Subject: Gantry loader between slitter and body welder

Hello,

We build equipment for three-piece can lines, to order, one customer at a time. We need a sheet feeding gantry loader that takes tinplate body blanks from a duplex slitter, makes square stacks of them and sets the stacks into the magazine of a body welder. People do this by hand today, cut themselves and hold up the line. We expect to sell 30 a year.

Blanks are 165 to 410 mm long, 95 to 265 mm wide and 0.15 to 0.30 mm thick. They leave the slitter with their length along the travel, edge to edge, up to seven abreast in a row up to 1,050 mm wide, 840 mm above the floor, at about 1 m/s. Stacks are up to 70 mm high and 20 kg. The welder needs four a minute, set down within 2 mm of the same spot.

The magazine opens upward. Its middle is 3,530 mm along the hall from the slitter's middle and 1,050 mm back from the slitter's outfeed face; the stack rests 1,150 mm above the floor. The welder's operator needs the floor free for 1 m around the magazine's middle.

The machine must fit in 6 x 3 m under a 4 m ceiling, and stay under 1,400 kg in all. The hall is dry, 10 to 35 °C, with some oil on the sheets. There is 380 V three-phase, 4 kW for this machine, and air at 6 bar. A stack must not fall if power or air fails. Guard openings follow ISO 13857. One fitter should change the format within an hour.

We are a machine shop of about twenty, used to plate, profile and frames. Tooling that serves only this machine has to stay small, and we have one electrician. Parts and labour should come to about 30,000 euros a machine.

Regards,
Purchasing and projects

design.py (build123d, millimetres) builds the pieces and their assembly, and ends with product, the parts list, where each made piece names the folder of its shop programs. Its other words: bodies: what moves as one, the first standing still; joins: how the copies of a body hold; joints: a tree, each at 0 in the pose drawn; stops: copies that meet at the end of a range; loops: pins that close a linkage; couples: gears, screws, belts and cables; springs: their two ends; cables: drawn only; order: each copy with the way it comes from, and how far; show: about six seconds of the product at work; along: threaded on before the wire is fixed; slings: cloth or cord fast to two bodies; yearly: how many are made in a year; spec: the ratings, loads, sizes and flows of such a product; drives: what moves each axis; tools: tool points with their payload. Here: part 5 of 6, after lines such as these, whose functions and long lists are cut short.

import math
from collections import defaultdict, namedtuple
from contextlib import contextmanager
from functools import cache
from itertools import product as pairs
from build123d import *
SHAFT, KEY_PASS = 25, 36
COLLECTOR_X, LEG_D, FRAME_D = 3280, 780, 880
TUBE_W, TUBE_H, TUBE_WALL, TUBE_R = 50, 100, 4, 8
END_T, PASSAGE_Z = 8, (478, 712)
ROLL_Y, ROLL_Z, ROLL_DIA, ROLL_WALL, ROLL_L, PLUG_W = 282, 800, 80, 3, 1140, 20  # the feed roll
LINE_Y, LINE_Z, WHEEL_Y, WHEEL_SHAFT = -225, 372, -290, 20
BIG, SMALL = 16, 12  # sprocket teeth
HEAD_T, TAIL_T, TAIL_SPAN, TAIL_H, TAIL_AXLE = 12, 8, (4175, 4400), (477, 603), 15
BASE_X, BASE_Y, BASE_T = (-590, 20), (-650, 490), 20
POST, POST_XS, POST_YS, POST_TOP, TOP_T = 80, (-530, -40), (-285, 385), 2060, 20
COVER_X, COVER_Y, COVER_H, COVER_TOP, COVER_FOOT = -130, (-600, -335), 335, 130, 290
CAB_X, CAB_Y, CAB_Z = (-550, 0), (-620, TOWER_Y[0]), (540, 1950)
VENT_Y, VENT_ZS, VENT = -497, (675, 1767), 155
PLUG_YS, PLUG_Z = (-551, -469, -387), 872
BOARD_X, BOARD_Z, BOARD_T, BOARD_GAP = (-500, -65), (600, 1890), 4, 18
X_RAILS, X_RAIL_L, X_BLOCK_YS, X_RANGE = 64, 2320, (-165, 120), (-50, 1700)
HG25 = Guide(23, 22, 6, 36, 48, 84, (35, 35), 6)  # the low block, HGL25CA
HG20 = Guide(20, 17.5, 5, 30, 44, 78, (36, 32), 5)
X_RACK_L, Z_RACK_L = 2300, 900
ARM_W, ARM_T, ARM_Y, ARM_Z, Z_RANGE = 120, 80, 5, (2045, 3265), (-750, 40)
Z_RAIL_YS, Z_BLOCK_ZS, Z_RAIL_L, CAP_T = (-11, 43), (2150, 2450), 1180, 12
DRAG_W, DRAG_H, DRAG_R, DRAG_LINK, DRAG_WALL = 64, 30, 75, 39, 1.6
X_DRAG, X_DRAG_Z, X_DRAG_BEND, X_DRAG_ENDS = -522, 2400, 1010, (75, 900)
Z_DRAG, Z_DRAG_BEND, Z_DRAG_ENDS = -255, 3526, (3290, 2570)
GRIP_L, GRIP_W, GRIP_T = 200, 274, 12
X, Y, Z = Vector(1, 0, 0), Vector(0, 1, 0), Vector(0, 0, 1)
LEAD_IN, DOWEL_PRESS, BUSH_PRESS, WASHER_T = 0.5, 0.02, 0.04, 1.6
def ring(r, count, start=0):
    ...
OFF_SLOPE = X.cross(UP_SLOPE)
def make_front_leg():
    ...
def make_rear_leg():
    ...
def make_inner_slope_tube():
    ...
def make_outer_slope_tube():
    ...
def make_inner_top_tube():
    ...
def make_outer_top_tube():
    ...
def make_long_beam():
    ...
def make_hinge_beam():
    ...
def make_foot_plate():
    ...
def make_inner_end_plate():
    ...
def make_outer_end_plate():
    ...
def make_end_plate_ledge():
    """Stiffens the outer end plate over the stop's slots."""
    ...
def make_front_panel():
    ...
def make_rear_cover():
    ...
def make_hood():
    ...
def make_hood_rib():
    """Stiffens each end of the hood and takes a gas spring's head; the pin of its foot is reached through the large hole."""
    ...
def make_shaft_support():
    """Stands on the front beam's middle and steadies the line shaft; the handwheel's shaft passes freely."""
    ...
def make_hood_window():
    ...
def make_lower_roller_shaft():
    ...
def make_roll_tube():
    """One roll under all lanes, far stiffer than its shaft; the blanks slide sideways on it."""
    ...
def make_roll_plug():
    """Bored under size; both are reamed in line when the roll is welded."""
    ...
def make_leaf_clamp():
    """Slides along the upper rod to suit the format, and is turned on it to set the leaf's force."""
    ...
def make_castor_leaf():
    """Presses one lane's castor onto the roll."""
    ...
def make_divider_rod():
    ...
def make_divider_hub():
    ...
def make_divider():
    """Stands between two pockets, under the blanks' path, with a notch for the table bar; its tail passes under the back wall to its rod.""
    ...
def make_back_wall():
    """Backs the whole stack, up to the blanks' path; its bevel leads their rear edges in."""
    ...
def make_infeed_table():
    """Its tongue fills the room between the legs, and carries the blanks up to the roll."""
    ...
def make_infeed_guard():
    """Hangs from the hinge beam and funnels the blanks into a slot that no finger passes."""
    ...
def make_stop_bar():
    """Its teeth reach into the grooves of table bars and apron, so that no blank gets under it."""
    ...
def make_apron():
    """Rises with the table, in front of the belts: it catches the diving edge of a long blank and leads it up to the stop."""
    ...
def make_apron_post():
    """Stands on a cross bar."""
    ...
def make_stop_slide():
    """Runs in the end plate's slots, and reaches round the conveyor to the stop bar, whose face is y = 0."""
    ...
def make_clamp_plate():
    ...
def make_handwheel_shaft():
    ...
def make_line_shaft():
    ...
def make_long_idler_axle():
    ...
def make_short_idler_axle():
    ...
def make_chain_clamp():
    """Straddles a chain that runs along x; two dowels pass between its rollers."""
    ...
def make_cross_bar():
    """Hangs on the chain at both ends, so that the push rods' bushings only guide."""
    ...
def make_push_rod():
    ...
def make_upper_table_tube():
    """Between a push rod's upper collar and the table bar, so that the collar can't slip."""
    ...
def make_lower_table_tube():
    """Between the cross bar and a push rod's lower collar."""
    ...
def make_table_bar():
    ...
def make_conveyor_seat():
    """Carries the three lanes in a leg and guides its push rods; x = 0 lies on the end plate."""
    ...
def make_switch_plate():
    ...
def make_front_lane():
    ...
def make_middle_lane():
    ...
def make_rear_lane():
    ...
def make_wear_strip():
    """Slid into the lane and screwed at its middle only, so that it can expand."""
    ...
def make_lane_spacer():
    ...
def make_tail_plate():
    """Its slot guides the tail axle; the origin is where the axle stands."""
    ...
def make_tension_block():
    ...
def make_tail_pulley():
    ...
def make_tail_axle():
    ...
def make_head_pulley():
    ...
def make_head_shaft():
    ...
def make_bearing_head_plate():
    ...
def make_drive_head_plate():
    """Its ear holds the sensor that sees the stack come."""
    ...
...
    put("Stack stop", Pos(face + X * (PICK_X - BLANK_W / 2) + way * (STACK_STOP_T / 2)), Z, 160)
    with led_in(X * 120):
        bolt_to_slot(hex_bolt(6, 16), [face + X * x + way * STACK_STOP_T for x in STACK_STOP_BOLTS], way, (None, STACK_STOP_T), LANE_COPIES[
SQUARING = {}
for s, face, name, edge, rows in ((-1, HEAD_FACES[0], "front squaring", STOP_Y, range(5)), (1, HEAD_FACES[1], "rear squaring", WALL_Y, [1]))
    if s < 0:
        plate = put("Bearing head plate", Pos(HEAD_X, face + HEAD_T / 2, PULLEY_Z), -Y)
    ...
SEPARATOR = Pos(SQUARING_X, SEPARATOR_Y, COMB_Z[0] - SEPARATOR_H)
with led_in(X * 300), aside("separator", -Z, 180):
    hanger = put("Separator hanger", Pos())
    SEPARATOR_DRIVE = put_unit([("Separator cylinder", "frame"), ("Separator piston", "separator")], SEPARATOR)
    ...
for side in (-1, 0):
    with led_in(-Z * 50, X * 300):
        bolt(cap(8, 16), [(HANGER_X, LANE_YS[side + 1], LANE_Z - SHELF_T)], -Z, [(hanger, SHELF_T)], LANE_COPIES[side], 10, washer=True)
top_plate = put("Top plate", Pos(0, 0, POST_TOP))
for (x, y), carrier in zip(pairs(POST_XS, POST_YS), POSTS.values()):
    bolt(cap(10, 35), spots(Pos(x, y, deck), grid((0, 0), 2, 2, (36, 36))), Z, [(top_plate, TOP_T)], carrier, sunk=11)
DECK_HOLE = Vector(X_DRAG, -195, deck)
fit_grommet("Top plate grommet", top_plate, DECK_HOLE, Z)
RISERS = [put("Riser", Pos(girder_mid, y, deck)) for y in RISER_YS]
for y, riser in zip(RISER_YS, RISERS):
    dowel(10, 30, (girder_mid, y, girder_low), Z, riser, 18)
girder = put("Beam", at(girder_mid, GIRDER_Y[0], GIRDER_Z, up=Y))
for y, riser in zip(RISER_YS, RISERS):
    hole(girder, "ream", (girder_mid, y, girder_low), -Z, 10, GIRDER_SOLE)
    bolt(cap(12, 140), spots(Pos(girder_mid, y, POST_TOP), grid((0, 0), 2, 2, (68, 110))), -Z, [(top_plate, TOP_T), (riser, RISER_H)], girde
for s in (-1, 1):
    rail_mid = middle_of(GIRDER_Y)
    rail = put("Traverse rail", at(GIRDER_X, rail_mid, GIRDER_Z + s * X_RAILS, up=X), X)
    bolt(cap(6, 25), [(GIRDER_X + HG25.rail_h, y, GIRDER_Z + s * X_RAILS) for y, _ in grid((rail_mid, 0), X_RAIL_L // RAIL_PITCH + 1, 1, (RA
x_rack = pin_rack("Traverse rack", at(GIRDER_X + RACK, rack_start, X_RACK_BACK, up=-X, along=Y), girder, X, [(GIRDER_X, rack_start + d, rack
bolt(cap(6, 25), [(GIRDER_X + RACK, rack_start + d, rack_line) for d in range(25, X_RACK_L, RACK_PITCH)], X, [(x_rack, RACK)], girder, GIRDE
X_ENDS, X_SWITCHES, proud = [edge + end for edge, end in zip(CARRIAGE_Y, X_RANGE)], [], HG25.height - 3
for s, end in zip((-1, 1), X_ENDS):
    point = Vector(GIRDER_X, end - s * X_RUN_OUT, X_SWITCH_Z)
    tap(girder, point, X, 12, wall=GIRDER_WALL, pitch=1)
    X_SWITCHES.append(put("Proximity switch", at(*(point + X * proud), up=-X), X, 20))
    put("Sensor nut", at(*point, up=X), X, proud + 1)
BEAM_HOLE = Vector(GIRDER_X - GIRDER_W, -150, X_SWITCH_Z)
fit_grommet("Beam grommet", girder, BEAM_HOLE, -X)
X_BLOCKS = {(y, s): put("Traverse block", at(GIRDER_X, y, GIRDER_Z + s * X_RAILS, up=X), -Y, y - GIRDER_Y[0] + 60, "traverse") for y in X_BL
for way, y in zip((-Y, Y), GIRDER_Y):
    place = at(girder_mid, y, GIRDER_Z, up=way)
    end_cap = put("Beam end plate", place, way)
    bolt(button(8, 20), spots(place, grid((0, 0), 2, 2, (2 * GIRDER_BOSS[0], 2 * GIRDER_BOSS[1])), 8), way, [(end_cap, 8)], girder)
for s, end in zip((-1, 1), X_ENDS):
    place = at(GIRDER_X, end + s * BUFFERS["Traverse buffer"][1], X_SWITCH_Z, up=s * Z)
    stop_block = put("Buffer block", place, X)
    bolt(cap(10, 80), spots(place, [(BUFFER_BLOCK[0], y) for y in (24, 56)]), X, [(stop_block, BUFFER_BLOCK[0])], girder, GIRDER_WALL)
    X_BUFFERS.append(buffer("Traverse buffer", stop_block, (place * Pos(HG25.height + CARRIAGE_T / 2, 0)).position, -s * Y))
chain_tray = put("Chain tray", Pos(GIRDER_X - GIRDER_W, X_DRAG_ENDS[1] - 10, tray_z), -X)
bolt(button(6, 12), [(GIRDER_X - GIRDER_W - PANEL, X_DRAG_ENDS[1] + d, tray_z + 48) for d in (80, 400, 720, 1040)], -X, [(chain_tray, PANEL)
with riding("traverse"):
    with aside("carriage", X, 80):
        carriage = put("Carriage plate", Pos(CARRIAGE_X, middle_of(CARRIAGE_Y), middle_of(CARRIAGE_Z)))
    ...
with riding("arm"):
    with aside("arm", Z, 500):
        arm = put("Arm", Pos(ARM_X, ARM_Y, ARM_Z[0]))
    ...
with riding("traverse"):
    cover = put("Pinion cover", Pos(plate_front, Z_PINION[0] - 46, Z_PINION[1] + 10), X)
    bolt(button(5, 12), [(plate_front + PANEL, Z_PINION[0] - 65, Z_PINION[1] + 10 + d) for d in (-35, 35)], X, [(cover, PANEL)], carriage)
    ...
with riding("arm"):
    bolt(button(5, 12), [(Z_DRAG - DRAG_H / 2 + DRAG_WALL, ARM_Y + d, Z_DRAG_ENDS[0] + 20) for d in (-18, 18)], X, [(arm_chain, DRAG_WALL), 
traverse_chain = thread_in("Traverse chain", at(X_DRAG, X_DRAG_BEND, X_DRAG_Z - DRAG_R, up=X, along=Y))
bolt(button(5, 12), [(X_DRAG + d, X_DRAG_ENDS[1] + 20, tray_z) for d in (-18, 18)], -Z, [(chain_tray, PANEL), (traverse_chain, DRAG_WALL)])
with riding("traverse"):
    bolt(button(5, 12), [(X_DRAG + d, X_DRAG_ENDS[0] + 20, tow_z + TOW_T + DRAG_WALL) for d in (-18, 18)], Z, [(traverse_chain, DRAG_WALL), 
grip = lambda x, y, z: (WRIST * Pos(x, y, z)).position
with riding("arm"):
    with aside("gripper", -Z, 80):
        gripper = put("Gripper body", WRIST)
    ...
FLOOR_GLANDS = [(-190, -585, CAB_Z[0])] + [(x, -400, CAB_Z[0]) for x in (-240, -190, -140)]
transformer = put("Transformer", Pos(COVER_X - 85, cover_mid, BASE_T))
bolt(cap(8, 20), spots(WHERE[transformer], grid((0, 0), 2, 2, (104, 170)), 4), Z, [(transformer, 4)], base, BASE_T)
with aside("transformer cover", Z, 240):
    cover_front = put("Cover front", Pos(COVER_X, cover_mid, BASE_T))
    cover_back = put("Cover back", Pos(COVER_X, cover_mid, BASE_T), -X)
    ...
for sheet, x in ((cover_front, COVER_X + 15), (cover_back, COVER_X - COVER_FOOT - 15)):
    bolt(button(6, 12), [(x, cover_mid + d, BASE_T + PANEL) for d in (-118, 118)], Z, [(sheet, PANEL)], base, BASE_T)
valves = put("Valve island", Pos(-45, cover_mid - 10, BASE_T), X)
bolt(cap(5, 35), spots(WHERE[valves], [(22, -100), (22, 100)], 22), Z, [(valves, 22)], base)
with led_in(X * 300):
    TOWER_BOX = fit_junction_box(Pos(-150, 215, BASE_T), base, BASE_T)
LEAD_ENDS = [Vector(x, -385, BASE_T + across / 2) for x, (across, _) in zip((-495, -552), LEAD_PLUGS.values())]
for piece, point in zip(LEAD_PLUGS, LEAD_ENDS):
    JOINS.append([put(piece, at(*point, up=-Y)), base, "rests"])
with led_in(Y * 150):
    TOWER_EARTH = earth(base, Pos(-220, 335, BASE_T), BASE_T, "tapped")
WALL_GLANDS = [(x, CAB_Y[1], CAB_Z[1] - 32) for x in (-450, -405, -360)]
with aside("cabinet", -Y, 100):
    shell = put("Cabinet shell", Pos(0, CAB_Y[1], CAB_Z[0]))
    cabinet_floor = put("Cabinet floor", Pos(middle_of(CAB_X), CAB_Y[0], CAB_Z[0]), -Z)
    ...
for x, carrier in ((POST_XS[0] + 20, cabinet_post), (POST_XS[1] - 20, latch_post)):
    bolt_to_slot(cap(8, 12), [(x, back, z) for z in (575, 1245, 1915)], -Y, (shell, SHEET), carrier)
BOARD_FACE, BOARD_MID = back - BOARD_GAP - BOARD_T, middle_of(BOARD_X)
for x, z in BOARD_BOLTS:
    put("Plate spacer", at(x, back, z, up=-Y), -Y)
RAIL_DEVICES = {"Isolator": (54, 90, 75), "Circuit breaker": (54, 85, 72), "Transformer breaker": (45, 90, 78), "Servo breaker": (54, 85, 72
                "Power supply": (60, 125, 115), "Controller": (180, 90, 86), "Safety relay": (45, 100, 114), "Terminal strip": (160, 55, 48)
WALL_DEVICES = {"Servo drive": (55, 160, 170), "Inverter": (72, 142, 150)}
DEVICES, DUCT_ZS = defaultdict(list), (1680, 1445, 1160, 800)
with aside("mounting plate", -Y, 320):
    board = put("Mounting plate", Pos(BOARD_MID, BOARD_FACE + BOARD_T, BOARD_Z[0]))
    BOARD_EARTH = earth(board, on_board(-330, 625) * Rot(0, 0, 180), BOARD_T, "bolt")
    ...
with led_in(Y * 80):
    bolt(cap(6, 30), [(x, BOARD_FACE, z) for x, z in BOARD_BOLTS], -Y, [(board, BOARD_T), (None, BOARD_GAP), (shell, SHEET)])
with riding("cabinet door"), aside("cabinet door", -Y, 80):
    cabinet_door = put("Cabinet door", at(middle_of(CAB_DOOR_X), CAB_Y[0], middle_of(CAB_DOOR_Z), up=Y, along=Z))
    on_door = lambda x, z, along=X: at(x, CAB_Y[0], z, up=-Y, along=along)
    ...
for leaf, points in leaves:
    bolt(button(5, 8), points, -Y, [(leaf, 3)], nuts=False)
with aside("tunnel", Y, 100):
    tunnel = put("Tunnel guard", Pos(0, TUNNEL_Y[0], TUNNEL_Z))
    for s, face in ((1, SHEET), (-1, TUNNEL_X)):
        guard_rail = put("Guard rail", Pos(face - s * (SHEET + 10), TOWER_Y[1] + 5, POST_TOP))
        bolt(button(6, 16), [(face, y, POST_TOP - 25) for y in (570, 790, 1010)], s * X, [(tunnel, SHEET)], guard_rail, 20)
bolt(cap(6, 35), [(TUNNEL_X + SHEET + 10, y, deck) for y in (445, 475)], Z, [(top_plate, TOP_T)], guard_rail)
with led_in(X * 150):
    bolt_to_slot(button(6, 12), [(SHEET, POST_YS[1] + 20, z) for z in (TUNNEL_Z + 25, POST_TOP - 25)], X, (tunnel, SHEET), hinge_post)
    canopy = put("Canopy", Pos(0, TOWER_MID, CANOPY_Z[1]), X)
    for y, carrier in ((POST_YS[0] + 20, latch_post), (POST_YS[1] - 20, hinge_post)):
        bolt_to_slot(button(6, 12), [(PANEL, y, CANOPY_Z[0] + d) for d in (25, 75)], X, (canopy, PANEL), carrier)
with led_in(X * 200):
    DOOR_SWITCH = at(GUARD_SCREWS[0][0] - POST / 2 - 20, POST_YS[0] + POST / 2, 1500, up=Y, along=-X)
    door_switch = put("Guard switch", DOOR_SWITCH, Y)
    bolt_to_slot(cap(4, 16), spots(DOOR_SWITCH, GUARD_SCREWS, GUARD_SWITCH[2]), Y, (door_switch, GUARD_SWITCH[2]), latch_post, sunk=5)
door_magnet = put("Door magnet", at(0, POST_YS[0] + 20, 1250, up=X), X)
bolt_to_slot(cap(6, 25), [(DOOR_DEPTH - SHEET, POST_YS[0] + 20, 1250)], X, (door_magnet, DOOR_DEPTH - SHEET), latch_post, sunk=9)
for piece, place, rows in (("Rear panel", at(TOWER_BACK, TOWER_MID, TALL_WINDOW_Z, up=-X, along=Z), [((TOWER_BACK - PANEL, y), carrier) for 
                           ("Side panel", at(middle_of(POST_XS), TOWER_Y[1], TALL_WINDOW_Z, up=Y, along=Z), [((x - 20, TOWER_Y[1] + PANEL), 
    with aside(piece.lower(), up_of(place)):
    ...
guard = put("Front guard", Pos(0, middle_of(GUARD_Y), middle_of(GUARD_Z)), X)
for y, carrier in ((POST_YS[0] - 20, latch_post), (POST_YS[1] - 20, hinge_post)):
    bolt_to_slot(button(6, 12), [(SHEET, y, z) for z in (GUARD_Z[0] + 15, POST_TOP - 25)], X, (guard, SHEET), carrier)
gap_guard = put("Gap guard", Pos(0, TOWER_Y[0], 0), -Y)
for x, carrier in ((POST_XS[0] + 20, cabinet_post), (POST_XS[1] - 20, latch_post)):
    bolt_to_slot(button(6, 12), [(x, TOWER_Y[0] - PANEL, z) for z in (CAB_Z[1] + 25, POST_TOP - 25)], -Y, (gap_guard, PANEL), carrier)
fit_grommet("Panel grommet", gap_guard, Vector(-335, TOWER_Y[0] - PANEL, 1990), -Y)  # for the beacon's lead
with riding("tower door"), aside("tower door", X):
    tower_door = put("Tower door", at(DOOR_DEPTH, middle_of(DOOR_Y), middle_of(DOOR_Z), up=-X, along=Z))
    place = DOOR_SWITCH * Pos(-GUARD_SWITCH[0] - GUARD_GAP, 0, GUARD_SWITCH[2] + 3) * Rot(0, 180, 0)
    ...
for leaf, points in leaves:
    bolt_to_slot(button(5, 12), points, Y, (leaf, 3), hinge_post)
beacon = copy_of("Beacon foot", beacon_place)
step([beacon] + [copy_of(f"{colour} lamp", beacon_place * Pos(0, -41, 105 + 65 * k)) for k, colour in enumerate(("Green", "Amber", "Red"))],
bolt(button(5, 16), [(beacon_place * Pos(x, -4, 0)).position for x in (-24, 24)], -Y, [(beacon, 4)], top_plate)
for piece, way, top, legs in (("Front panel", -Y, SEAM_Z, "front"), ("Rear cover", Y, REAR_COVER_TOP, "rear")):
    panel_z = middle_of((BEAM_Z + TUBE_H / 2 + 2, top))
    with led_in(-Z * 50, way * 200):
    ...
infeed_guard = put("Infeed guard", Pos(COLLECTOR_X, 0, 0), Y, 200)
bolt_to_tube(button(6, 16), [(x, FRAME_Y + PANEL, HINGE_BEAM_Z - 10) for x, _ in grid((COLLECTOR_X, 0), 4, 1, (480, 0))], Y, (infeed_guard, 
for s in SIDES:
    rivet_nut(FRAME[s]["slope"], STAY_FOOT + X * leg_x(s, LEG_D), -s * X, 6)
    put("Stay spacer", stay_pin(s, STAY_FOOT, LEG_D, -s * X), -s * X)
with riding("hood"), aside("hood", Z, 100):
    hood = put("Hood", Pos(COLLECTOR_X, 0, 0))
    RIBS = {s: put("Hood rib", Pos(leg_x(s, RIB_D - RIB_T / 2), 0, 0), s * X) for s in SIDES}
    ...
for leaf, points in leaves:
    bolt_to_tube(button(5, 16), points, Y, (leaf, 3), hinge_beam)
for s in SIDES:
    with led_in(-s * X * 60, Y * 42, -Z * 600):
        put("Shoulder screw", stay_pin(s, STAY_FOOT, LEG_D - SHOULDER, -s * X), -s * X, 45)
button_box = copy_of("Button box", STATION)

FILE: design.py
step([button_box] + [copy_of(f"Station {colour} button", STATION * Pos(x, y, BOX_H)) for colour, (x, y) in zip(("stop", "green", "red", "green", "black"), BOX_BUTTONS)], OFF_SLOPE)
bolt_to_tube(cap(5, 25), spots(STATION, [(-24, -120), (24, 120)], BOX_H), OFF_SLOPE, (button_box, BOX_H), FRAME[-1]["slope"], BOX_H - 12)
hood_switch = put("Guard switch", HOOD_SWITCH)
bolt(cap(4, 12), spots(HOOD_SWITCH, GUARD_SCREWS, GUARD_SWITCH[2]), Z, [(hood_switch, GUARD_SWITCH[2])], FRAME[1]["top"], TUBE_WALL, sunk=5)

# ---------------------------------------------------------------- cables and hoses

CABLES = []
RUBBER, HOSE, EARTH = "black rubber", "#3f5fb0 plastic", "#9db820 plastic"


def on(body, *corners):
    return [(body, Vector(corner)) for corner in corners]


def lay(d, *stretches, r=0, finish=RUBBER):
    """A cable through corners that are rounded with three diameters, or in its last stretch with r."""
    corners = [corner for stretch in stretches for corner in stretch]
    legs = [b - a for (_, a), (_, b) in zip(corners, corners[1:])]
    through = [(*corners[0], legs[0])]
    for (body, point), before, after in zip(corners[1:], legs, legs[1:]):
        reach = min(r if r and (body, point) in stretches[-1] else 3 * d, 0.48 * before.length, 0.48 * after.length)
        through += [(body, point - before.normalized() * reach, before), (body, point + after.normalized() * reach, after)]
    through.append((*corners[-1], legs[-1]))
    CABLES.append({"d": d, "finish": finish, "through": [[body, [round(v, 1) for v in point], [round(v, 3) for v in way.normalized()]] for body, point, way in through]})


def fixed(d, *corners, **more):
    lay(d, on("frame", *corners), **more)


def coil(layers):
    """Turns of spare cable that lean on the back of the transformer's cover."""
    lean = Plane((-350, -570, 210), x_dir=-Y, z_dir=(-0.9, 0, 0.43))
    return [lean.from_local_coords((u, v, 15 * layer)) for layer, r in layers for u, v in ring(r, 6, -30)]


def motor_gland(name, out=0):
    return (WHERE[f"{name} gearmotor-1"] * motor_place(name) * Pos(MOTOR_GLAND + Y * out)).position


def encoder(name, out=0):
    """Where an encoder's lead leaves the fan cowl."""
    return (WHERE[f"{name} gearmotor-1"] * motor_place(name) * Pos(MOTOR_L + out, 0, 0)).position


def tail(copy, out=0):
    """Where an M12 sensor's lead leaves it."""
    return (WHERE[copy] * Pos(0, 0, 50 + out)).position


# In the cabinet: each device is wired through the duct beside it and the channel at the plate's edge.
WIRE_Y, CHANNEL_X, STRIP_Z = BOARD_FACE - 30, BOARD_X[0] - 20, 700 - RAIL_DEVICES["Terminal strip"][1] / 2


def to_duct(copy):
    x, _, z = WHERE[copy].position
    height = {**RAIL_DEVICES, **WALL_DEVICES}[copy.rpartition("-")[0]][1]
    x, duct_z = BOARD_MID + 20 * round((x - BOARD_MID) / 20), min(DUCT_ZS, key=lambda duct: abs(duct - z))
    return [(x, WIRE_Y, z + math.copysign(height / 2, duct_z - z)), (x, WIRE_Y, duct_z)]


def to_channel(copy):
    return to_duct(copy) + [(CHANNEL_X, WIRE_Y, to_duct(copy)[1][2])]


(isolator,), breakers, contactors, (primary,), (secondary,), (supply,), (controller,), (relay,), strips, servo_drives, inverters = (DEVICES[piece] for piece in (
    "Isolator", "Circuit breaker", "Contactor", "Transformer breaker", "Servo breaker", "Power supply", "Controller", "Safety relay", "Terminal strip", "Servo drive", "Inverter"))
for source, loads in ((strips[1], [isolator, primary, secondary, controller, relay, *inverters]), (isolator, breakers), (breakers[0], contactors[:1]), (contactors[0], contactors[1:]),
                      (contactors[1], inverters + [primary]), (secondary, servo_drives), (breakers[1], [supply]), (supply, [controller, relay, strips[0]]),
                      (relay, contactors + servo_drives + [controller]), (controller, servo_drives + inverters)):
    for load in loads:
        same_duct = to_duct(source)[1][2] == to_duct(load)[1][2]
        fixed(5, *(to_duct(source) + to_duct(load)[::-1] if same_duct else to_channel(source) + to_channel(load)[::-1]))
for y in PLUG_YS:
    fixed(12, (-150, WIRE_Y, STRIP_Z), (-150, WIRE_Y, 640), (-70, y, 640), (-70, y, PLUG_Z), (-18, y, PLUG_Z))
for z in VENT_ZS:
    fixed(4, *to_duct(supply), (-55, WIRE_Y, to_duct(supply)[1][2]), (-55, WIRE_Y, z), (-70, VENT_Y, z), (-40, VENT_Y, z))
for (x, z), depth, source in [(PANEL_AT, 36, controller)] + [(place, 34, controller if k else relay) for k, place in enumerate(pairs(BUTTON_XS, BUTTON_ZS))]:
    behind = CAB_Y[0] + 65
    lay(5, on("frame", *to_channel(source), (CHANNEL_X, -480, 1380)), on("cabinet door", (-470, behind, 1380), (x, behind, 1480), (x, behind, z), (x, CAB_Y[0] + depth, z)))
fixed(4, (-410, WIRE_Y, STRIP_Z), (-410, WIRE_Y, 640), *BOARD_EARTH, finish=EARTH)
fixed(4, (-440, WIRE_Y, STRIP_Z), (-440, WIRE_Y, 650), (-480, -430, 680), *SHELL_EARTH, finish=EARTH)
lay(4, on("frame", (-425, WIRE_Y, STRIP_Z), (-425, WIRE_Y, 650), (-440, -470, 660)), on("cabinet door", (-470, -570, 740), *DOOR_EARTH), finish=EARTH)


def from_strip(gland, shift=0):
    """From the terminals down through one of the floor's glands."""
    x, y, z = FLOOR_GLANDS[gland]
    return [(x + shift, WIRE_Y, STRIP_Z), (x + shift, WIRE_Y, 640), (x + shift, y, 605), (x + shift, y, z - 80)]


# The mains lead and the interlock lead to the welder lie coiled on the base, with their plugs.
fixed(14, *from_strip(0)[:2], (-190, -585, 625), (-190, -585, 470), (-300, -665, 330), (-440, -690, 40), *coil(((3, 190), (2, 210), (1, 200), (0, 210), (0, 190)))[:-1], LEAD_ENDS[0] + Y * 45, LEAD_ENDS[0], r=200)
PLUG_TAILS = [Vector(66, y, PLUG_Z - 64) for y in PLUG_YS]
fixed(14, PLUG_TAILS[0], PLUG_TAILS[0] - Z * 250, (55, -640, 190), (-170, -690, 130), (-380, -690, 260), *coil(((4, 200), (1, 180)))[2:-1], LEAD_ENDS[1] + Y * 45, LEAD_ENDS[1], r=250)
fixed(16, *from_strip(1)[:3], (*FLOOR_GLANDS[1][:2], 280), (COVER_X - 85, -410, 255), (COVER_X - 85, -410, BASE_T + 212))

# Collector: two conduits under the conveyor to its junction box, and from there to motors, switches and buttons.
BOX_TOP = (COLLECTOR_BOX * Pos(JUNCTION[0] / 2, 0, 60)).position
for plug, sag, y, shift in ((PLUG_TAILS[1], 350, 215, 25), (PLUG_TAILS[2], 425, 190, -25)):
    fixed(20, plug, (plug.X, plug.Y, sag + 40), (90, plug.Y + 170, sag), (130, -40, 466), (260, y, 466), (BOX_TOP.X - 150, y, 466), BOX_TOP + (0, shift, 130), BOX_TOP + Y * shift, r=160)
fixed(10, BOX_TOP + (0, -JUNCTION[1] / 2, -100), BOX_TOP + (0, -120, -100), (motor_gland("Table", 50).X, 150, 220), motor_gland("Table", 50), motor_gland("Table"))
fixed(6, BOX_TOP + (-22, -JUNCTION[1] / 2, -25), encoder("Table", 40), encoder("Table"))
fixed(4, BOX_TOP + (20, -20, -JUNCTION[0]), BOX_TOP + (20, -20, -JUNCTION[0] - 25), *COLLECTOR_EARTH, finish=EARTH)
behind_socket = lambda out: (SLITTER_SOCKET * Pos(0, 0, -16 - out)).position
fixed(8, BOX_TOP + (-10, JUNCTION[1] / 2, -25), BOX_TOP + (-10, 130, -25), behind_socket(55), behind_socket(0))
fixed(5, BOX_TOP + (36, 55, 0), BOX_TOP + (36, 55, 130), (BOX_TOP.X + 36, 400, 540), (BOX_TOP.X + 150, 400, 560), tail(COUNTER, 60) - X * 120, tail(COUNTER, 40), tail(COUNTER))


def from_box(y, z):
    """Up from the box, and in through the passage behind the conveyor, clear of the table's chain."""
    return [(BOX_TOP.X + 36, y, BOX_TOP.Z), (BOX_TOP.X + 36, y, z)]


outer, behind_gearbox = leg_x(1, FRAME_D + END_T), ROLL_Y + 76
fixed(16, *from_box(300, 600), (outer - 110, 300, 600), (outer, 285, 688), (outer + 45, 290, 712), (outer + 24, behind_gearbox, 725), (outer + 24, behind_gearbox, 915), (outer + 125, 262, 915),
      motor_gland("Roller", 75), motor_gland("Roller"))

for switch_copy, d, (y, z), bow in zip(TABLE_SWITCHES, (12, 8), ((284, 525), (272, 505)), ((60, 235, 200), (50, 165, 290))):
    lay(d, on("frame", *from_box(y, z), (outer + 35, y, z)),
        on("frame", (outer + 35, y - 12, 425), (outer + 35, 110, 400), (outer + bow[0], *bow[1:]), tail(switch_copy, 45) + Y * 25, tail(switch_copy, 25), tail(switch_copy)), r=90)
fixed(8, *from_box(250, 505), (leg_x(-1, 745), 250, 505), (leg_x(-1, 745), 250, 465), (leg_x(-1, 745), -305, 465), (leg_x(-1, 800), -305, 700), STATION_LEAD.position - OFF_SLOPE * 100, STATION_LEAD.position)
fixed(5, *from_box(261, 560), (leg_x(1, 790), 261, 560), (leg_x(1, 790), 318, 560), (leg_x(1, 790), 318, 930), HOOD_SWITCH_LEAD.position - Z * 110, HOOD_SWITCH_LEAD.position)

# Tower: a conduit to the junction box on the base, and from there to the lift and the conveyor.
at_box = lambda x, y, z: (TOWER_BOX * Pos(x, y, z)).position
fixed(18, *from_strip(3)[:3], (*FLOOR_GLANDS[3][:2], 415), (-115, -200, 415), (-65, -100, 415), (-65, 305, 415), at_box(125, 90, 55), at_box(125, -25, 55), at_box(65, -25, 55))
fixed(10, at_box(-65, -25, 70), (motor_gland("Lift").X, 190, 90), motor_gland("Lift", 80), motor_gland("Lift"))
fixed(6, at_box(30, -65, 90), encoder("Lift", 50), encoder("Lift"))
fixed(6, at_box(-65, 0, 100), (-290, 240, 130), encoder("Conveyor", 70), encoder("Conveyor"))
fixed(8, at_box(-65, 20, 70), (-240, 235, 90), (motor_gland("Conveyor").X, 412, 130), motor_gland("Conveyor", 27), motor_gland("Conveyor"))
fixed(5, at_box(-65, 50, 90), (-232, 265, 110), (-225, 330, 170), (-225, 330, 560), tail(STACK_SENSOR, 45), tail(STACK_SENSOR))
fixed(4, at_box(20, 65, 40), at_box(20, 120, 40), *TOWER_EARTH, finish=EARTH)
for k, end_switch in enumerate(LIFT_SWITCHES):
    fixed(5, at_box(-65, 40, 30 + 12 * k), (tail(end_switch).X, 290 + 12 * k, 50 + 12 * k), tail(end_switch, 20 + 12 * k) - Z * 400, tail(end_switch, 20 + 12 * k), tail(end_switch))
fixed(5, at_box(40, -40, JUNCTION[2]), at_box(40, -40, 300), tail(ENTRY_SENSOR, 18) + (-14, 40, 0), tail(ENTRY_SENSOR, 18), tail(ENTRY_SENSOR))
fixed(4, at_box(15, -40, JUNCTION[2]), at_box(15, -40, 370), *spots(SEPARATOR, [(0, 56)], 36))
fixed(5, *from_strip(2), (-110, -237, 470), (-60, -238, 560), (DOOR_SWITCH * Pos(4.5, -GUARD_SWITCH[1] / 2, 7)).position)
for shift, x in ((6, -45), (-6, -60)):  # to the valves, and to the dump valve
    fixed(5, *from_strip(2, shift), (-111 + shift, -345, 440), (-111 + shift, -345, 32 + shift), (x, -340, 32 + shift), (x, -367, 32 + shift))

# Air: from the regulator, set to 6 bar, to the valves, and from them to the cylinders of squaring plates and separator.
VALVE_PORTS = [point + X * 18 for point in spots(WHERE[valves], VALVES, 48)]
fixed(8, (-80, -360, 207), (-80, -335, 207), (-20, -340, 170), VALVE_PORTS[-1] + Z * 60, VALVE_PORTS[-1], finish=HOSE)


def from_valve(k):
    return [VALVE_PORTS[k], VALVE_PORTS[k] + Z * (25 + 8 * k), (-30, -336, 93 + 8 * k), (-110, -333, 93 + 8 * k), (-120, -200, 240 + 12 * k)]


for k, (cylinder, _) in enumerate(SQUARING.values()):
    for line, shift in enumerate((Vector(), Vector(-9, 0, 0))):  # out and back
        port, behind = ((WHERE[cylinder] * Pos(28 * line - 14, y, 12)).position for y in (82, 130 + 8 * line))
        fixed(6, *[point + shift for point in from_valve(k)], shift + (-197, -230, 450), shift + (-197, behind.Y, 465), shift + (-197, behind.Y, behind.Z), behind, port, finish=HOSE)
for z, shift in ((14, Vector()), (46, Vector(-9, 0, 0))):
    fixed(6, *[point + shift for point in from_valve(3)], *spots(SEPARATOR, [(0, -130), (0, -56)], z), finish=HOSE)

# Gantry: through the cabinet's back and the top plate, behind the beam, and through the traverse chain side by side.
DECK_RUN, LOWER_RUN = POST_TOP + TOP_T + 30, X_DRAG_Z - 2 * DRAG_R + 3


def from_wall(gland, shift, device):
    mouth = Vector(WALL_GLANDS[gland]) + (shift[0], 0, shift[1])
    return to_channel(device) + [(CHANNEL_X, WIRE_Y - 15, mouth.Z), (mouth.X, WIRE_Y - 15, mouth.Z), mouth + Y * 105]


def through_deck(lane_no):
    return [DECK_HOLE + (8 * lane_no, 0, -80), (X_DRAG + 8 * lane_no, DECK_HOLE.Y, DECK_RUN)]


def over_bend():
    return ring(DRAG_R / math.cos(math.radians(22.5)), 8, 22.5)[:4]


def through_chain(lane_no, start):
    x = X_DRAG + 8 * lane_no
    rising = on("frame", *start, *through_deck(lane_no), (x, X_DRAG_ENDS[1] - 330, DECK_RUN), (x, X_DRAG_ENDS[1] - 110, LOWER_RUN))
    return rising + on("traverse", *[(x, X_DRAG_BEND + v, X_DRAG_Z - DRAG_R - u) for u, v in over_bend()], (x, X_DRAG_ENDS[0] - 55, X_DRAG_Z))


for k, (d, socket) in enumerate(zip((8, 6), Z_DRIVE["sockets"])):
    lay(d, through_chain(-2 - k, from_wall(0, (4 - 8 * k, -3), servo_drives[1])), on("traverse", (socket.X, 15, 2535), socket + Z * 45, socket))
for k, (d, socket) in enumerate(zip((8, 7), X_DRIVE["sockets"])):
    loop = [(-505, -20, 2380), (-490, -170, 2385), (-465 + 20 * k, -285 + 20 * k, 2425), (-395, -240, 2490 - 35 * k), (-305, -215, 2505 - 45 * k), (-250, -160, 2420)]
    lay(d, through_chain(-k, from_wall(1, (4 - 8 * k, -3), servo_drives[0])), on("traverse", *loop, socket + Z * 50, socket), r=70)
lay(5, through_chain(3.05, from_wall(0, (0, 5), controller)), on("traverse", tail(ARM_SWITCH, 60), tail(ARM_SWITCH)))


def through_arm(y):
    """Over the arm's chain, and down inside the arm."""
    return on("traverse", (Z_DRAG - 2 * DRAG_R, y, 2480)) + on("arm", *[(Z_DRAG - DRAG_R - u, y, Z_DRAG_BEND + v) for u, v in over_bend()], (Z_DRAG, y, ARM_Z[0] + 200))


lay(8, through_chain(1, from_valve(2) + [(-425, -215, 400), (-425, -215, 1850)]), through_arm(ARM_Y), on("arm", grip(0, 0, 110), grip(0, 0, GRIP_CYLINDER_H + 12)), finish=HOSE)
hole(gripper, "plain", grip(0, 40, 0), Z, 12, GRIP_T)
lay(5, through_chain(1.85, from_wall(1, (-3, 5), controller)), through_arm(ARM_Y + 10), on("arm", grip(0, 40, 90), grip(0, 40, -32), tail(EYE, 28), tail(EYE)))
lay(4, through_chain(2.45, from_wall(1, (3, 5), controller)), through_arm(ARM_Y - 10), on("arm", grip(0, -15, 90), grip(0, -15, GRIP_CYLINDER_H)))
fixed(5, *from_wall(2, (0, 5), controller), (-335, -250, 1990), (-335, -386, 1990), (-335, -386, POST_TOP - 22))
for s, end_switch in zip((-1, 1), X_SWITCHES):
    fixed(5, *from_wall(2, (4 * s, -3), controller), *[point + Y * 9 * s for point in through_deck(3.2)], BEAM_HOLE + (-30, 3 * s, -60), BEAM_HOLE + (-30, 3 * s, 0), BEAM_HOLE + (60, 3 * s, 0), tail(end_switch, 23), tail(end_switch))


def copies(piece, solid):
    return [place * solid for place in PLACES[piece]]


if __name__ == "__main__":
    assembly = Compound(children=[
        *copies("Base plate", make_base_plate()),  # Base plate
        *copies("Cabinet post", make_cabinet_post()),  # Cabinet post
        *copies("Corner post", make_corner_post()),  # Corner post
        *copies("Latch post", make_latch_post()),  # Latch post
        *copies("Hinge post", make_hinge_post()),  # Hinge post
        *copies("Lift leg", make_lift_leg()),  # Lift leg
        *copies("Lift foot plate", make_lift_foot_plate()),  # Lift foot plate
        *copies("Guide shaft", make_guide_shaft()),  # Guide shaft
        *copies("Stop tube", make_stop_tube()),  # Stop tube
        *copies("Set collar 25", make_ring(COLLARS[25].outer, 25, COLLARS[25].length, "Set collar 25")),  # Set collar 25
        *copies("Flange bearing 20", flange_bearing("Flange bearing 20", LIFT_JOURNAL)),  # Flange bearing 20
        *copies("Bearing insert 20", bearing_insert("Bearing insert 20", LIFT_JOURNAL)),  # Bearing insert 20
        *copies("Ball screw", make_ball_screw()),  # Ball screw
        *copies("Key 6x6x40", make_key(40, LIFT_JOURNAL)),  # Key 6x6x40
        *copies("Lift gearmotor", make_gearmotor("Lift")),  # Lift gearmotor
        *copies("Lift hollow shaft", make_hollow_shaft("Lift", LIFT_JOURNAL)),  # Lift hollow shaft
        *copies("Lift carriage", make_lift_carriage()),  # Lift carriage
        *copies("Ball bushing 25", ball_bushing("Ball bushing 25", LMF25)),  # Ball bushing 25
        *copies("Ball nut", make_ball_nut()),  # Ball nut
        *copies("Lift blade", make_lift_blade()),  # Lift blade
        *copies("Lift head plate", make_lift_head_plate()),  # Lift head plate
        *copies("Proximity switch", make_proximity_switch()),  # Proximity switch
        *copies("Sensor nut", make_lock_nut(12, 17, 4)),  # Sensor nut
        *copies("Front cross rail", make_front_cross_rail()),  # Front cross rail
        *copies("Rear cross rail", make_rear_cross_rail()),  # Rear cross rail
        *copies("Joining plate", make_joining_plate()),  # Joining plate
        *copies("Switch angle", make_switch_angle()),  # Switch angle
        *copies("Foot plate", make_foot_plate()),  # Foot plate
        *copies("Front leg", make_front_leg()),  # Front leg
        *copies("Rear leg", make_rear_leg()),  # Rear leg
        *copies("Inner slope tube", make_inner_slope_tube()),  # Inner slope tube
        *copies("Inner top tube", make_inner_top_tube()),  # Inner top tube
        *copies("Outer slope tube", make_outer_slope_tube()),  # Outer slope tube
        *copies("Outer top tube", make_outer_top_tube()),  # Outer top tube
        *copies("Long beam", make_long_beam()),  # Long beam
        *copies("Hinge beam", make_hinge_beam()),  # Hinge beam
        *copies("Shaft support", make_shaft_support()),  # Shaft support
        *copies("Cable bush", make_grommet("Cable bush")),  # Cable bush
        *copies("Leaf clamp", make_leaf_clamp()),  # Leaf clamp
        *copies("Castor leaf", make_castor_leaf()),  # Castor leaf
        *copies("Castor fork", make_castor_fork()),  # Castor fork
        *copies("Castor wheel", make_castor_wheel()),  # Castor wheel
        *copies("Key 8x7x18", make_key(18)),  # Key 8x7x18
        *copies("Lower roller shaft", make_lower_roller_shaft()),  # Lower roller shaft
        *copies("Roll tube", make_roll_tube()),  # Roll tube
        *copies("Roll plug", make_roll_plug()),  # Roll plug
        *copies("Divider rod", make_divider_rod()),  # Divider rod
        *copies("Divider", make_divider()),  # Divider
        *copies("Divider hub", make_divider_hub()),  # Divider hub
        *copies("Back wall", make_back_wall()),  # Back wall
        *copies("Flange bearing 25", flange_bearing("Flange bearing 25", SHAFT)),  # Flange bearing 25
        *copies("Bearing insert 25", bearing_insert("Bearing insert 25", SHAFT)),  # Bearing insert 25
        *copies("Line shaft", make_line_shaft()),  # Line shaft
        *copies("Table sprocket", sprocket("Table sprocket", BIG, SHAFT, True)),  # Table sprocket
        *copies("Handwheel shaft", make_handwheel_shaft()),  # Handwheel shaft
        *copies("Setting sprocket", sprocket("Setting sprocket", SMALL, WHEEL_SHAFT, True)),  # Setting sprocket
        *copies("Conveyor seat", make_conveyor_seat()),  # Conveyor seat
        *copies("Ball bushing 20", ball_bushing("Ball bushing 20", LMF20)),  # Ball bushing 20
        *copies("Push rod", make_push_rod()),  # Push rod
        *copies("Set collar 20", make_ring(COLLARS[20].outer, 20, COLLARS[20].length, "Set collar 20")),  # Set collar 20
        *copies("Upper table tube", make_upper_table_tube()),  # Upper table tube
        *copies("Lower table tube", make_lower_table_tube()),  # Lower table tube
        *copies("Cross bar", make_cross_bar()),  # Cross bar
        *copies("Apron post", make_apron_post()),  # Apron post
        *copies("Apron", make_apron()),  # Apron
        *copies("Stop bar", make_stop_bar()),  # Stop bar
        *copies("Stop slide", make_stop_slide()),  # Stop slide
        *copies("Inner end plate", make_inner_end_plate()),  # Inner end plate
        *copies("Bronze bush 25", make_bronze_bush(SHAFT, END_T)),  # Bronze bush 25
        *copies("Bronze bush 20", make_bronze_bush(WHEEL_SHAFT, END_T)),  # Bronze bush 20
        *copies("Long idler axle", make_long_idler_axle()),  # Long idler axle
        *copies("Idler 12", sprocket("Idler 12", SMALL, 15.02)),  # Idler 12
        *copies("Wide washer", make_ring(24, 8.4, 2)),  # Wide washer
        *copies("Idler 16", sprocket("Idler 16", BIG, 15.02)),  # Idler 16
        *copies("Short idler axle", make_short_idler_axle()),  # Short idler axle
        *copies("Cable lug", make_cable_lug()),  # Cable lug
        *copies("Slitter socket", make_slitter_socket()),  # Slitter socket
        *copies("Rivet nut M8", make_rivet_nut(8)),  # Rivet nut M8
        *copies("Clamp plate", make_clamp_plate()),  # Clamp plate
        *copies("Outer end plate", make_outer_end_plate()),  # Outer end plate
        *copies("End plate ledge", make_end_plate_ledge()),  # End plate ledge
        *copies("Infeed table", make_infeed_table()),  # Infeed table
        *copies("Key 8x7x40", make_key(40)),  # Key 8x7x40
        *copies("Roller gearmotor", make_gearmotor("Roller")),  # Roller gearmotor
        *copies("Roller hollow shaft", make_hollow_shaft("Roller")),  # Roller hollow shaft
        *copies("Table gearmotor", make_gearmotor("Table")),  # Table gearmotor
        *copies("Table hollow shaft", make_hollow_shaft("Table")),  # Table hollow shaft

        *copies("Table chain", roller_chain(TABLE_WHEELS, (2, 5))),  # Table chain
        *copies("Setting chain", roller_chain(SET_WHEELS, (0,))),  # Setting chain
        *copies("Chain clamp", make_chain_clamp()),  # Chain clamp
        *copies("Switch plate", make_switch_plate()),  # Switch plate
        *copies("Handwheel", make_handwheel()),  # Handwheel
        *copies("Junction box", make_junction_box()),  # Junction box
        *copies("Middle lane", make_middle_lane()),  # Middle lane
        *copies("Wear strip", make_wear_strip()),  # Wear strip
        *copies("Tail plate", make_tail_plate()),  # Tail plate
        *copies("Tail axle", make_tail_axle()),  # Tail axle
        *copies("Tail pulley", make_tail_pulley()),  # Tail pulley
        *copies("Tail bearing inner ring", make_ring(20.4, TAIL_AXLE, 9)),  # Tail bearing inner ring
        *copies("Tail bearing outer ring", make_ring(32, 20.5, 9)),  # Tail bearing outer ring
        *copies("Tension block", make_tension_block()),  # Tension block
        *copies("Lane spacer", make_lane_spacer()),  # Lane spacer
        *copies("Front lane", make_front_lane()),  # Front lane
        *copies("Rear lane", make_rear_lane()),  # Rear lane
        *copies("Table bar", make_table_bar()),  # Table bar
        *copies("Head shaft", make_head_shaft()),  # Head shaft
        *copies("Key 8x7x28", make_key(28)),  # Key 8x7x28
        *copies("Head pulley", make_head_pulley()),  # Head pulley
        *copies("Belt", make_belt()),  # Belt
        *copies("Stack stop", make_stack_stop()),  # Stack stop
        *copies("Bearing head plate", make_bearing_head_plate()),  # Bearing head plate
        *copies("Front squaring shelf", make_front_squaring_shelf()),  # Front squaring shelf
        *copies("Squaring packer", make_squaring_packer()),  # Squaring packer
        *copies("Squaring slide", make_squaring_slide()),  # Squaring slide
        *copies("Squaring cylinder", make_squaring_cylinder()),  # Squaring cylinder
        *copies("Squaring piston", make_squaring_piston()),  # Squaring piston
        *copies("Squaring plate", make_squaring_plate()),  # Squaring plate
        *copies("Drive head plate", make_drive_head_plate()),  # Drive head plate
        *copies("Conveyor gearmotor", make_gearmotor("Conveyor")),  # Conveyor gearmotor
        *copies("Conveyor hollow shaft", make_hollow_shaft("Conveyor")),  # Conveyor hollow shaft
        *copies("Optical sensor", make_proximity_switch()),  # Optical sensor
        *copies("Rear squaring shelf", make_rear_squaring_shelf()),  # Rear squaring shelf
        *copies("Separator hanger", make_separator_hanger()),  # Separator hanger
        *copies("Separator cylinder", make_separator_cylinder()),  # Separator cylinder
        *copies("Separator piston", make_separator_piston()),  # Separator piston
        *copies("Separator yoke", make_separator_yoke()),  # Separator yoke
        *copies("Separator comb", make_separator_comb()),  # Separator comb
        *copies("Top plate", make_top_plate()),  # Top plate
        *copies("Top plate grommet", make_grommet("Top plate grommet")),  # Top plate grommet
        *copies("Riser", make_riser()),  # Riser
        *copies("Beam", make_beam()),  # Beam
        *copies("Traverse rail", guide_rail("Traverse rail", HG25, X_RAIL_L)),  # Traverse rail
        *copies("Traverse rack", rack("Traverse rack", X_RACK_L)),  # Traverse rack
        *copies("Traverse block", guide_block("Traverse block", HG25)),  # Traverse block
        *copies("Beam end plate", make_beam_end_plate()),  # Beam end plate
        *copies("Beam grommet", make_grommet("Beam grommet")),  # Beam grommet
        *copies("Buffer block", make_buffer_block()),  # Buffer block
        *copies("Traverse buffer", make_buffer("Traverse buffer")),  # Traverse buffer
        *copies("Buffer", make_buffer("Buffer")),  # Buffer
        *copies("Chain tray", make_chain_tray()),  # Chain tray
        *copies("Carriage plate", make_carriage_plate()),  # Carriage plate
        *copies("Arm block", guide_block("Arm block", HG20)),  # Arm block
        *copies("Traverse gearbox", reducer_housing("Traverse gearbox")),  # Traverse gearbox
        *copies("Traverse output shaft", make_reducer_shaft(55)),  # Traverse output shaft
        *copies("Traverse servo", make_servo(SERVO_L["Traverse"])),  # Traverse servo
        *copies("Traverse rotor", make_servo_rotor(SERVO_L["Traverse"])),  # Traverse rotor
        *copies("Traverse pinion", pinion("Traverse pinion")),  # Traverse pinion
        *copies("Arm gearbox", reducer_housing("Arm gearbox")),  # Arm gearbox
        *copies("Arm output shaft", make_reducer_shaft(49)),  # Arm output shaft
        *copies("Arm servo", make_servo(SERVO_L["Arm"])),  # Arm servo
        *copies("Arm rotor", make_servo_rotor(SERVO_L["Arm"])),  # Arm rotor
        *copies("Arm pinion", pinion("Arm pinion")),  # Arm pinion
        *copies("Chain tow arm", make_chain_tow_arm()),  # Chain tow arm
        *copies("Arm", make_arm()),  # Arm
        *copies("Arm rail", guide_rail("Arm rail", HG20, Z_RAIL_L)),  # Arm rail
        *copies("Arm rack", rack("Arm rack", Z_RACK_L)),  # Arm rack
        *copies("Arm cap", make_arm_cap()),  # Arm cap
        *copies("Arm chain angle", make_arm_chain_angle()),  # Arm chain angle
        *copies("Pinion cover", make_pinion_cover()),  # Pinion cover
        *copies("Carriage chain angle", make_carriage_chain_angle()),  # Carriage chain angle
        *copies("Arm chain", make_arm_chain()),  # Arm chain
        *copies("Traverse chain", make_traverse_chain()),  # Traverse chain
        *copies("Gripper body", make_gripper_body()),  # Gripper body
        *copies("Grip cylinder", make_grip_cylinder()),  # Grip cylinder
        *copies("Grip piston", make_grip_piston()),  # Grip piston
        *copies("Slotted cam", make_slotted_cam()),  # Slotted cam
        *copies("Jaw bar", make_jaw_bar()),  # Jaw bar
        *copies("Jaw lever", make_jaw_lever()),  # Jaw lever
        *copies("Finger carrier", make_finger_carrier()),  # Finger carrier
        *copies("Finger", make_finger()),  # Finger
        *copies("Jaw spring", make_jaw_spring()),  # Jaw spring
        *copies("Spring bridge", make_spring_bridge()),  # Spring bridge
        *copies("Gripper cheek", make_gripper_cheek()),  # Gripper cheek
        *copies("Jaw bush", make_ring(14 + BUSH_PRESS, 10.05, GRIP_T)),  # Jaw bush
        *copies("Blank stack", make_blank_stack()),  # Blank stack
        *copies("End finger", make_end_finger()),  # End finger
        *copies("Transformer", make_transformer()),  # Transformer
        *copies("Cover front", make_cover_front()),  # Cover front
        *copies("Cover back", make_cover_back()),  # Cover back
        *copies("Cover side", make_cover_side()),  # Cover side
        *copies("Gland", make_gland()),  # Gland
        *copies("Gland nut", make_lock_nut(25, 32, 5)),  # Gland nut
        *copies("Air unit", make_air_unit()),  # Air unit
        *copies("Valve island", make_valve_island()),  # Valve island
        *copies("Mains plug", make_lead_plug("Mains plug")),  # Mains plug
        *copies("Interlock plug", make_lead_plug("Interlock plug")),  # Interlock plug
        *copies("Cabinet shell", make_cabinet_shell()),  # Cabinet shell
        *copies("Cabinet floor", make_cabinet_floor()),  # Cabinet floor
        *copies("Door stop", make_door_stop()),  # Door stop
        *copies("Cabinet roof", make_cabinet_roof()),  # Cabinet roof
        *copies("Vent", make_vent()),  # Vent
        *copies("Plug socket", make_plug_socket()),  # Plug socket
        *copies("Plug hood", make_plug_hood()),  # Plug hood
        *copies("Plate spacer", make_plate_spacer()),  # Plate spacer
        *copies("Mounting plate", make_mounting_plate()),  # Mounting plate
        *copies("Hat rail", make_hat_rail()),  # Hat rail
        *copies("Isolator", rail_device(RAIL_DEVICES["Isolator"])),  # Isolator
        *copies("Circuit breaker", rail_device(RAIL_DEVICES["Circuit breaker"])),  # Circuit breaker
        *copies("Transformer breaker", rail_device(RAIL_DEVICES["Transformer breaker"])),  # Transformer breaker
        *copies("Servo breaker", rail_device(RAIL_DEVICES["Servo breaker"])),  # Servo breaker
        *copies("Contactor", rail_device(RAIL_DEVICES["Contactor"])),  # Contactor
        *copies("Power supply", rail_device(RAIL_DEVICES["Power supply"])),  # Power supply
        *copies("Controller", rail_device(RAIL_DEVICES["Controller"])),  # Controller
        *copies("Safety relay", rail_device(RAIL_DEVICES["Safety relay"])),  # Safety relay
        *copies("Terminal strip", rail_device(RAIL_DEVICES["Terminal strip"])),  # Terminal strip
        *copies("Servo drive", wall_device("Servo drive", WALL_DEVICES["Servo drive"])),  # Servo drive
        *copies("Inverter", wall_device("Inverter", WALL_DEVICES["Inverter"])),  # Inverter
        *copies("Wiring duct", make_wiring_duct()),  # Wiring duct
        *copies("Cabinet door", make_cabinet_door()),  # Cabinet door
        *copies("Touch panel", make_touch_panel()),  # Touch panel
        *copies("Stop button", make_button(40, 36)),  # Stop button
        *copies("Button nut", make_lock_nut(22, 29, 5)),  # Button nut
        *copies("Green button", make_button(24, 17)),  # Green button
        *copies("Red button", make_button(24, 17)),  # Red button
        *copies("Black button", make_button(24, 17)),  # Black button
        *copies("Swing handle", make_swing_handle()),  # Swing handle
        *copies("Latch spindle", make_latch_spindle()),  # Latch spindle
        *copies("Latch cam", make_latch_cam()),  # Latch cam
        *copies("Hinge frame leaf", hinge_leaf("Hinge frame leaf", -1)),  # Hinge frame leaf
        *copies("Hinge door leaf", hinge_leaf("Hinge door leaf", 1)),  # Hinge door leaf
        *copies("Tunnel guard", make_tunnel_guard()),  # Tunnel guard
        *copies("Guard rail", make_guard_rail()),  # Guard rail
        *copies("Canopy", make_canopy()),  # Canopy
        *copies("Guard switch", casing("Guard switch", GUARD_SWITCH)),  # Guard switch
        *copies("Door magnet", make_pot_magnet()),  # Door magnet
        *copies("Rear panel", make_rear_panel()),  # Rear panel
        *copies("Tall window", make_tall_window()),  # Tall window
        *copies("Side panel", make_side_panel()),  # Side panel
        *copies("Front guard", make_front_guard()),  # Front guard
        *copies("Gap guard", make_gap_guard()),  # Gap guard
        *copies("Panel grommet", make_grommet("Panel grommet")),  # Panel grommet
        *copies("Tower door", make_tower_door()),  # Tower door
        *copies("Actuator tab", make_actuator_tab()),  # Actuator tab
        *copies("Door window", make_door_window()),  # Door window
        *copies("Handle", make_handle()),  # Handle
        *copies("Guard actuator", casing("Guard actuator", GUARD_SWITCH)),  # Guard actuator
        *copies("Beacon foot", make_beacon_foot()),  # Beacon foot
        *copies("Green lamp", make_beacon_lamp()),  # Green lamp
        *copies("Amber lamp", make_beacon_lamp()),  # Amber lamp
        *copies("Red lamp", make_beacon_lamp()),  # Red lamp
        *copies("Front panel", make_front_panel()),  # Front panel
        *copies("Rivet nut M6", make_rivet_nut(6)),  # Rivet nut M6
        *copies("Rear cover", make_rear_cover()),  # Rear cover
        *copies("Infeed guard", make_infeed_guard()),  # Infeed guard
        *copies("Stay spacer", make_ring(14, 8.2, 10)),  # Stay spacer
        *copies("Hood", make_hood()),  # Hood
        *copies("Hood rib", make_hood_rib()),  # Hood rib
        *copies("Gas spring rod", make_gas_spring_rod()),  # Gas spring rod
        *copies("Gas spring tube", make_gas_spring_tube()),  # Gas spring tube
        *copies("Shoulder screw", make_shoulder_screw()),  # Shoulder screw
        *copies("Hood window", make_hood_window()),  # Hood window
        *copies("Rivet nut M5", make_rivet_nut(5)),  # Rivet nut M5
        *copies("Button box", make_button_box()),  # Button box
        *copies("Station stop button", make_button(30, 22)),  # Station stop button
        *copies("Station red button", make_button(24, 17)),  # Station red button
        *copies("Station green button", make_button(24, 17)),  # Station green button
        *copies("Station black button", make_button(24, 17)),  # Station black button
        *copies("Bolt M6x16", make_screw("ISO4017", 6, 16)),  # Bolt M6x16
        *copies("Bolt M8x22", make_screw("ISO4017", 8, 22)),  # Bolt M8x22
        *copies("Button screw M4x6", make_screw("ISO7380", 4, 6)),  # Button screw M4x6
        *copies("Button screw M4x8", make_screw("ISO7380", 4, 8)),  # Button screw M4x8
        *copies("Button screw M4x12", make_screw("ISO7380", 4, 12)),  # Button screw M4x12
        *copies("Button screw M5x8", make_screw("ISO7380", 5, 8)),  # Button screw M5x8
        *copies("Button screw M5x12", make_screw("ISO7380", 5, 12)),  # Button screw M5x12
        *copies("Button screw M5x16", make_screw("ISO7380", 5, 16)),  # Button screw M5x16
        *copies("Button screw M5x22", make_screw("ISO7380", 5, 22)),  # Button screw M5x22
        *copies("Button screw M6x8", make_screw("ISO7380", 6, 8)),  # Button screw M6x8
        *copies("Button screw M6x10", make_screw("ISO7380", 6, 10)),  # Button screw M6x10
        *copies("Button screw M6x12", make_screw("ISO7380", 6, 12)),  # Button screw M6x12
        *copies("Button screw M6x16", make_screw("ISO7380", 6, 16)),  # Button screw M6x16
        *copies("Button screw M6x20", make_screw("ISO7380", 6, 20)),  # Button screw M6x20
        *copies("Button screw M8x20", make_screw("ISO7380", 8, 20)),  # Button screw M8x20
        *copies("Button screw M8x25", make_screw("ISO7380", 8, 25)),  # Button screw M8x25
        *copies("Button screw M8x65", make_screw("ISO7380", 8, 65)),  # Button screw M8x65
        *copies("Cap screw M4x12", make_screw("ISO4762", 4, 12)),  # Cap screw M4x12
        *copies("Cap screw M4x16", make_screw("ISO4762", 4, 16)),  # Cap screw M4x16
        *copies("Cap screw M4x35", make_screw("ISO4762", 4, 35)),  # Cap screw M4x35
        *copies("Cap screw M5x12", make_screw("ISO4762", 5, 12)),  # Cap screw M5x12
        *copies("Cap screw M5x20", make_screw("ISO4762", 5, 20)),  # Cap screw M5x20
        *copies("Cap screw M5x25", make_screw("ISO4762", 5, 25)),  # Cap screw M5x25
        *copies("Cap screw M5x30", make_screw("ISO4762", 5, 30)),  # Cap screw M5x30
        *copies("Cap screw M5x35", make_screw("ISO4762", 5, 35)),  # Cap screw M5x35
        *copies("Cap screw M5x40", make_screw("ISO4762", 5, 40)),  # Cap screw M5x40
        *copies("Cap screw M5x60", make_screw("ISO4762", 5, 60)),  # Cap screw M5x60
        *copies("Cap screw M6x12", make_screw("ISO4762", 6, 12)),  # Cap screw M6x12
        *copies("Cap screw M6x16", make_screw("ISO4762", 6, 16)),  # Cap screw M6x16
        *copies("Cap screw M6x20", make_screw("ISO4762", 6, 20)),  # Cap screw M6x20
        *copies("Cap screw M6x25", make_screw("ISO4762", 6, 25)),  # Cap screw M6x25
        *copies("Cap screw M6x30", make_screw("ISO4762", 6, 30)),  # Cap screw M6x30
        *copies("Cap screw M6x35", make_screw("ISO4762", 6, 35)),  # Cap screw M6x35
        *copies("Cap screw M6x40", make_screw("ISO4762", 6, 40)),  # Cap screw M6x40
        *copies("Cap screw M6x55", make_screw("ISO4762", 6, 55)),  # Cap screw M6x55
        *copies("Cap screw M6x120", make_screw("ISO4762", 6, 120)),  # Cap screw M6x120
        *copies("Cap screw M8x12", make_screw("ISO4762", 8, 12)),  # Cap screw M8x12
        *copies("Cap screw M8x16", make_screw("ISO4762", 8, 16)),  # Cap screw M8x16
        *copies("Cap screw M8x20", make_screw("ISO4762", 8, 20)),  # Cap screw M8x20
        *copies("Cap screw M8x25", make_screw("ISO4762", 8, 25)),  # Cap screw M8x25
        *copies("Cap screw M8x40", make_screw("ISO4762", 8, 40)),  # Cap screw M8x40
        *copies("Cap screw M8x50", make_screw("ISO4762", 8, 50)),  # Cap screw M8x50
        *copies("Cap screw M8x55", make_screw("ISO4762", 8, 55)),  # Cap screw M8x55
        *copies("Cap screw M8x80", make_screw("ISO4762", 8, 80)),  # Cap screw M8x80
        *copies("Cap screw M8x90", make_screw("ISO4762", 8, 90)),  # Cap screw M8x90
        *copies("Cap screw M8x110", make_screw("ISO4762", 8, 110)),  # Cap screw M8x110
        *copies("Cap screw M10x20", make_screw("ISO4762", 10, 20)),  # Cap screw M10x20
        *copies("Cap screw M10x30", make_screw("ISO4762", 10, 30)),  # Cap screw M10x30
        *copies("Cap screw M10x35", make_screw("ISO4762", 10, 35)),  # Cap screw M10x35
        *copies("Cap screw M10x40", make_screw("ISO4762", 10, 40)),  # Cap screw M10x40
        *copies("Cap screw M10x80", make_screw("ISO4762", 10, 80)),  # Cap screw M10x80
        *copies("Cap screw M12x140", make_screw("ISO4762", 12, 140)),  # Cap screw M12x140
        *copies("Countersunk screw M4x12", make_screw("ISO10642", 4, 12)),  # Countersunk screw M4x12
        *copies("Countersunk screw M5x12", make_screw("ISO10642", 5, 12)),  # Countersunk screw M5x12
        *copies("Countersunk screw M6x20", make_screw("ISO10642", 6, 20)),  # Countersunk screw M6x20
        *copies("Countersunk screw M6x25", make_screw("ISO10642", 6, 25)),  # Countersunk screw M6x25
        *copies("Dowel 4x30", make_dowel(4, 30)),  # Dowel 4x30
        *copies("Dowel 6x20", make_dowel(6, 20)),  # Dowel 6x20
        *copies("Dowel 6x30", make_dowel(6, 30)),  # Dowel 6x30
        *copies("Dowel 8x30", make_dowel(8, 30)),  # Dowel 8x30
        *copies("Dowel 10x30", make_dowel(10, 30)),  # Dowel 10x30
        *copies("Dowel 12x70", make_dowel(12, 70)),  # Dowel 12x70
        *copies("Set screw M5x6", make_screw("ISO4026", 5, 6)),  # Set screw M5x6
        *copies("Set screw M6x6", make_screw("ISO4026", 6, 6)),  # Set screw M6x6
        *copies("Set screw M6x8", make_screw("ISO4026", 6, 8)),  # Set screw M6x8
        *copies("Set screw M6x10", make_screw("ISO4026", 6, 10)),  # Set screw M6x10
        *copies("Set screw M6x16", make_screw("ISO4026", 6, 16)),  # Set screw M6x16
        *copies("Set screw M8x8", make_screw("ISO4026", 8, 8)),  # Set screw M8x8
        *copies("Clinch nut M5", make_clinch_nut()),  # Clinch nut M5
        *copies("Earth stud M6x16", make_dowel(6, 16)),  # Earth stud M6x16
        *copies("Nut M4", make_nut(4)),  # Nut M4
        *copies("Nut M5", make_nut(5)),  # Nut M5
        *copies("Nut M6", make_nut(6)),  # Nut M6
        *copies("Nut M8", make_nut(8)),  # Nut M8
        *copies("Slot nut M4", make_slot_nut(4)),  # Slot nut M4
        *copies("Slot nut M5", make_slot_nut(5)),  # Slot nut M5
        *copies("Slot nut M6", make_slot_nut(6)),  # Slot nut M6
        *copies("Slot nut M8", make_slot_nut(8)),  # Slot nut M8
        *copies("Washer M6", make_ring(12, 6.4, WASHER_T)),  # Washer M6
        *copies("Washer M8", make_ring(16, 8.4, WASHER_T)),  # Washer M8
    ])
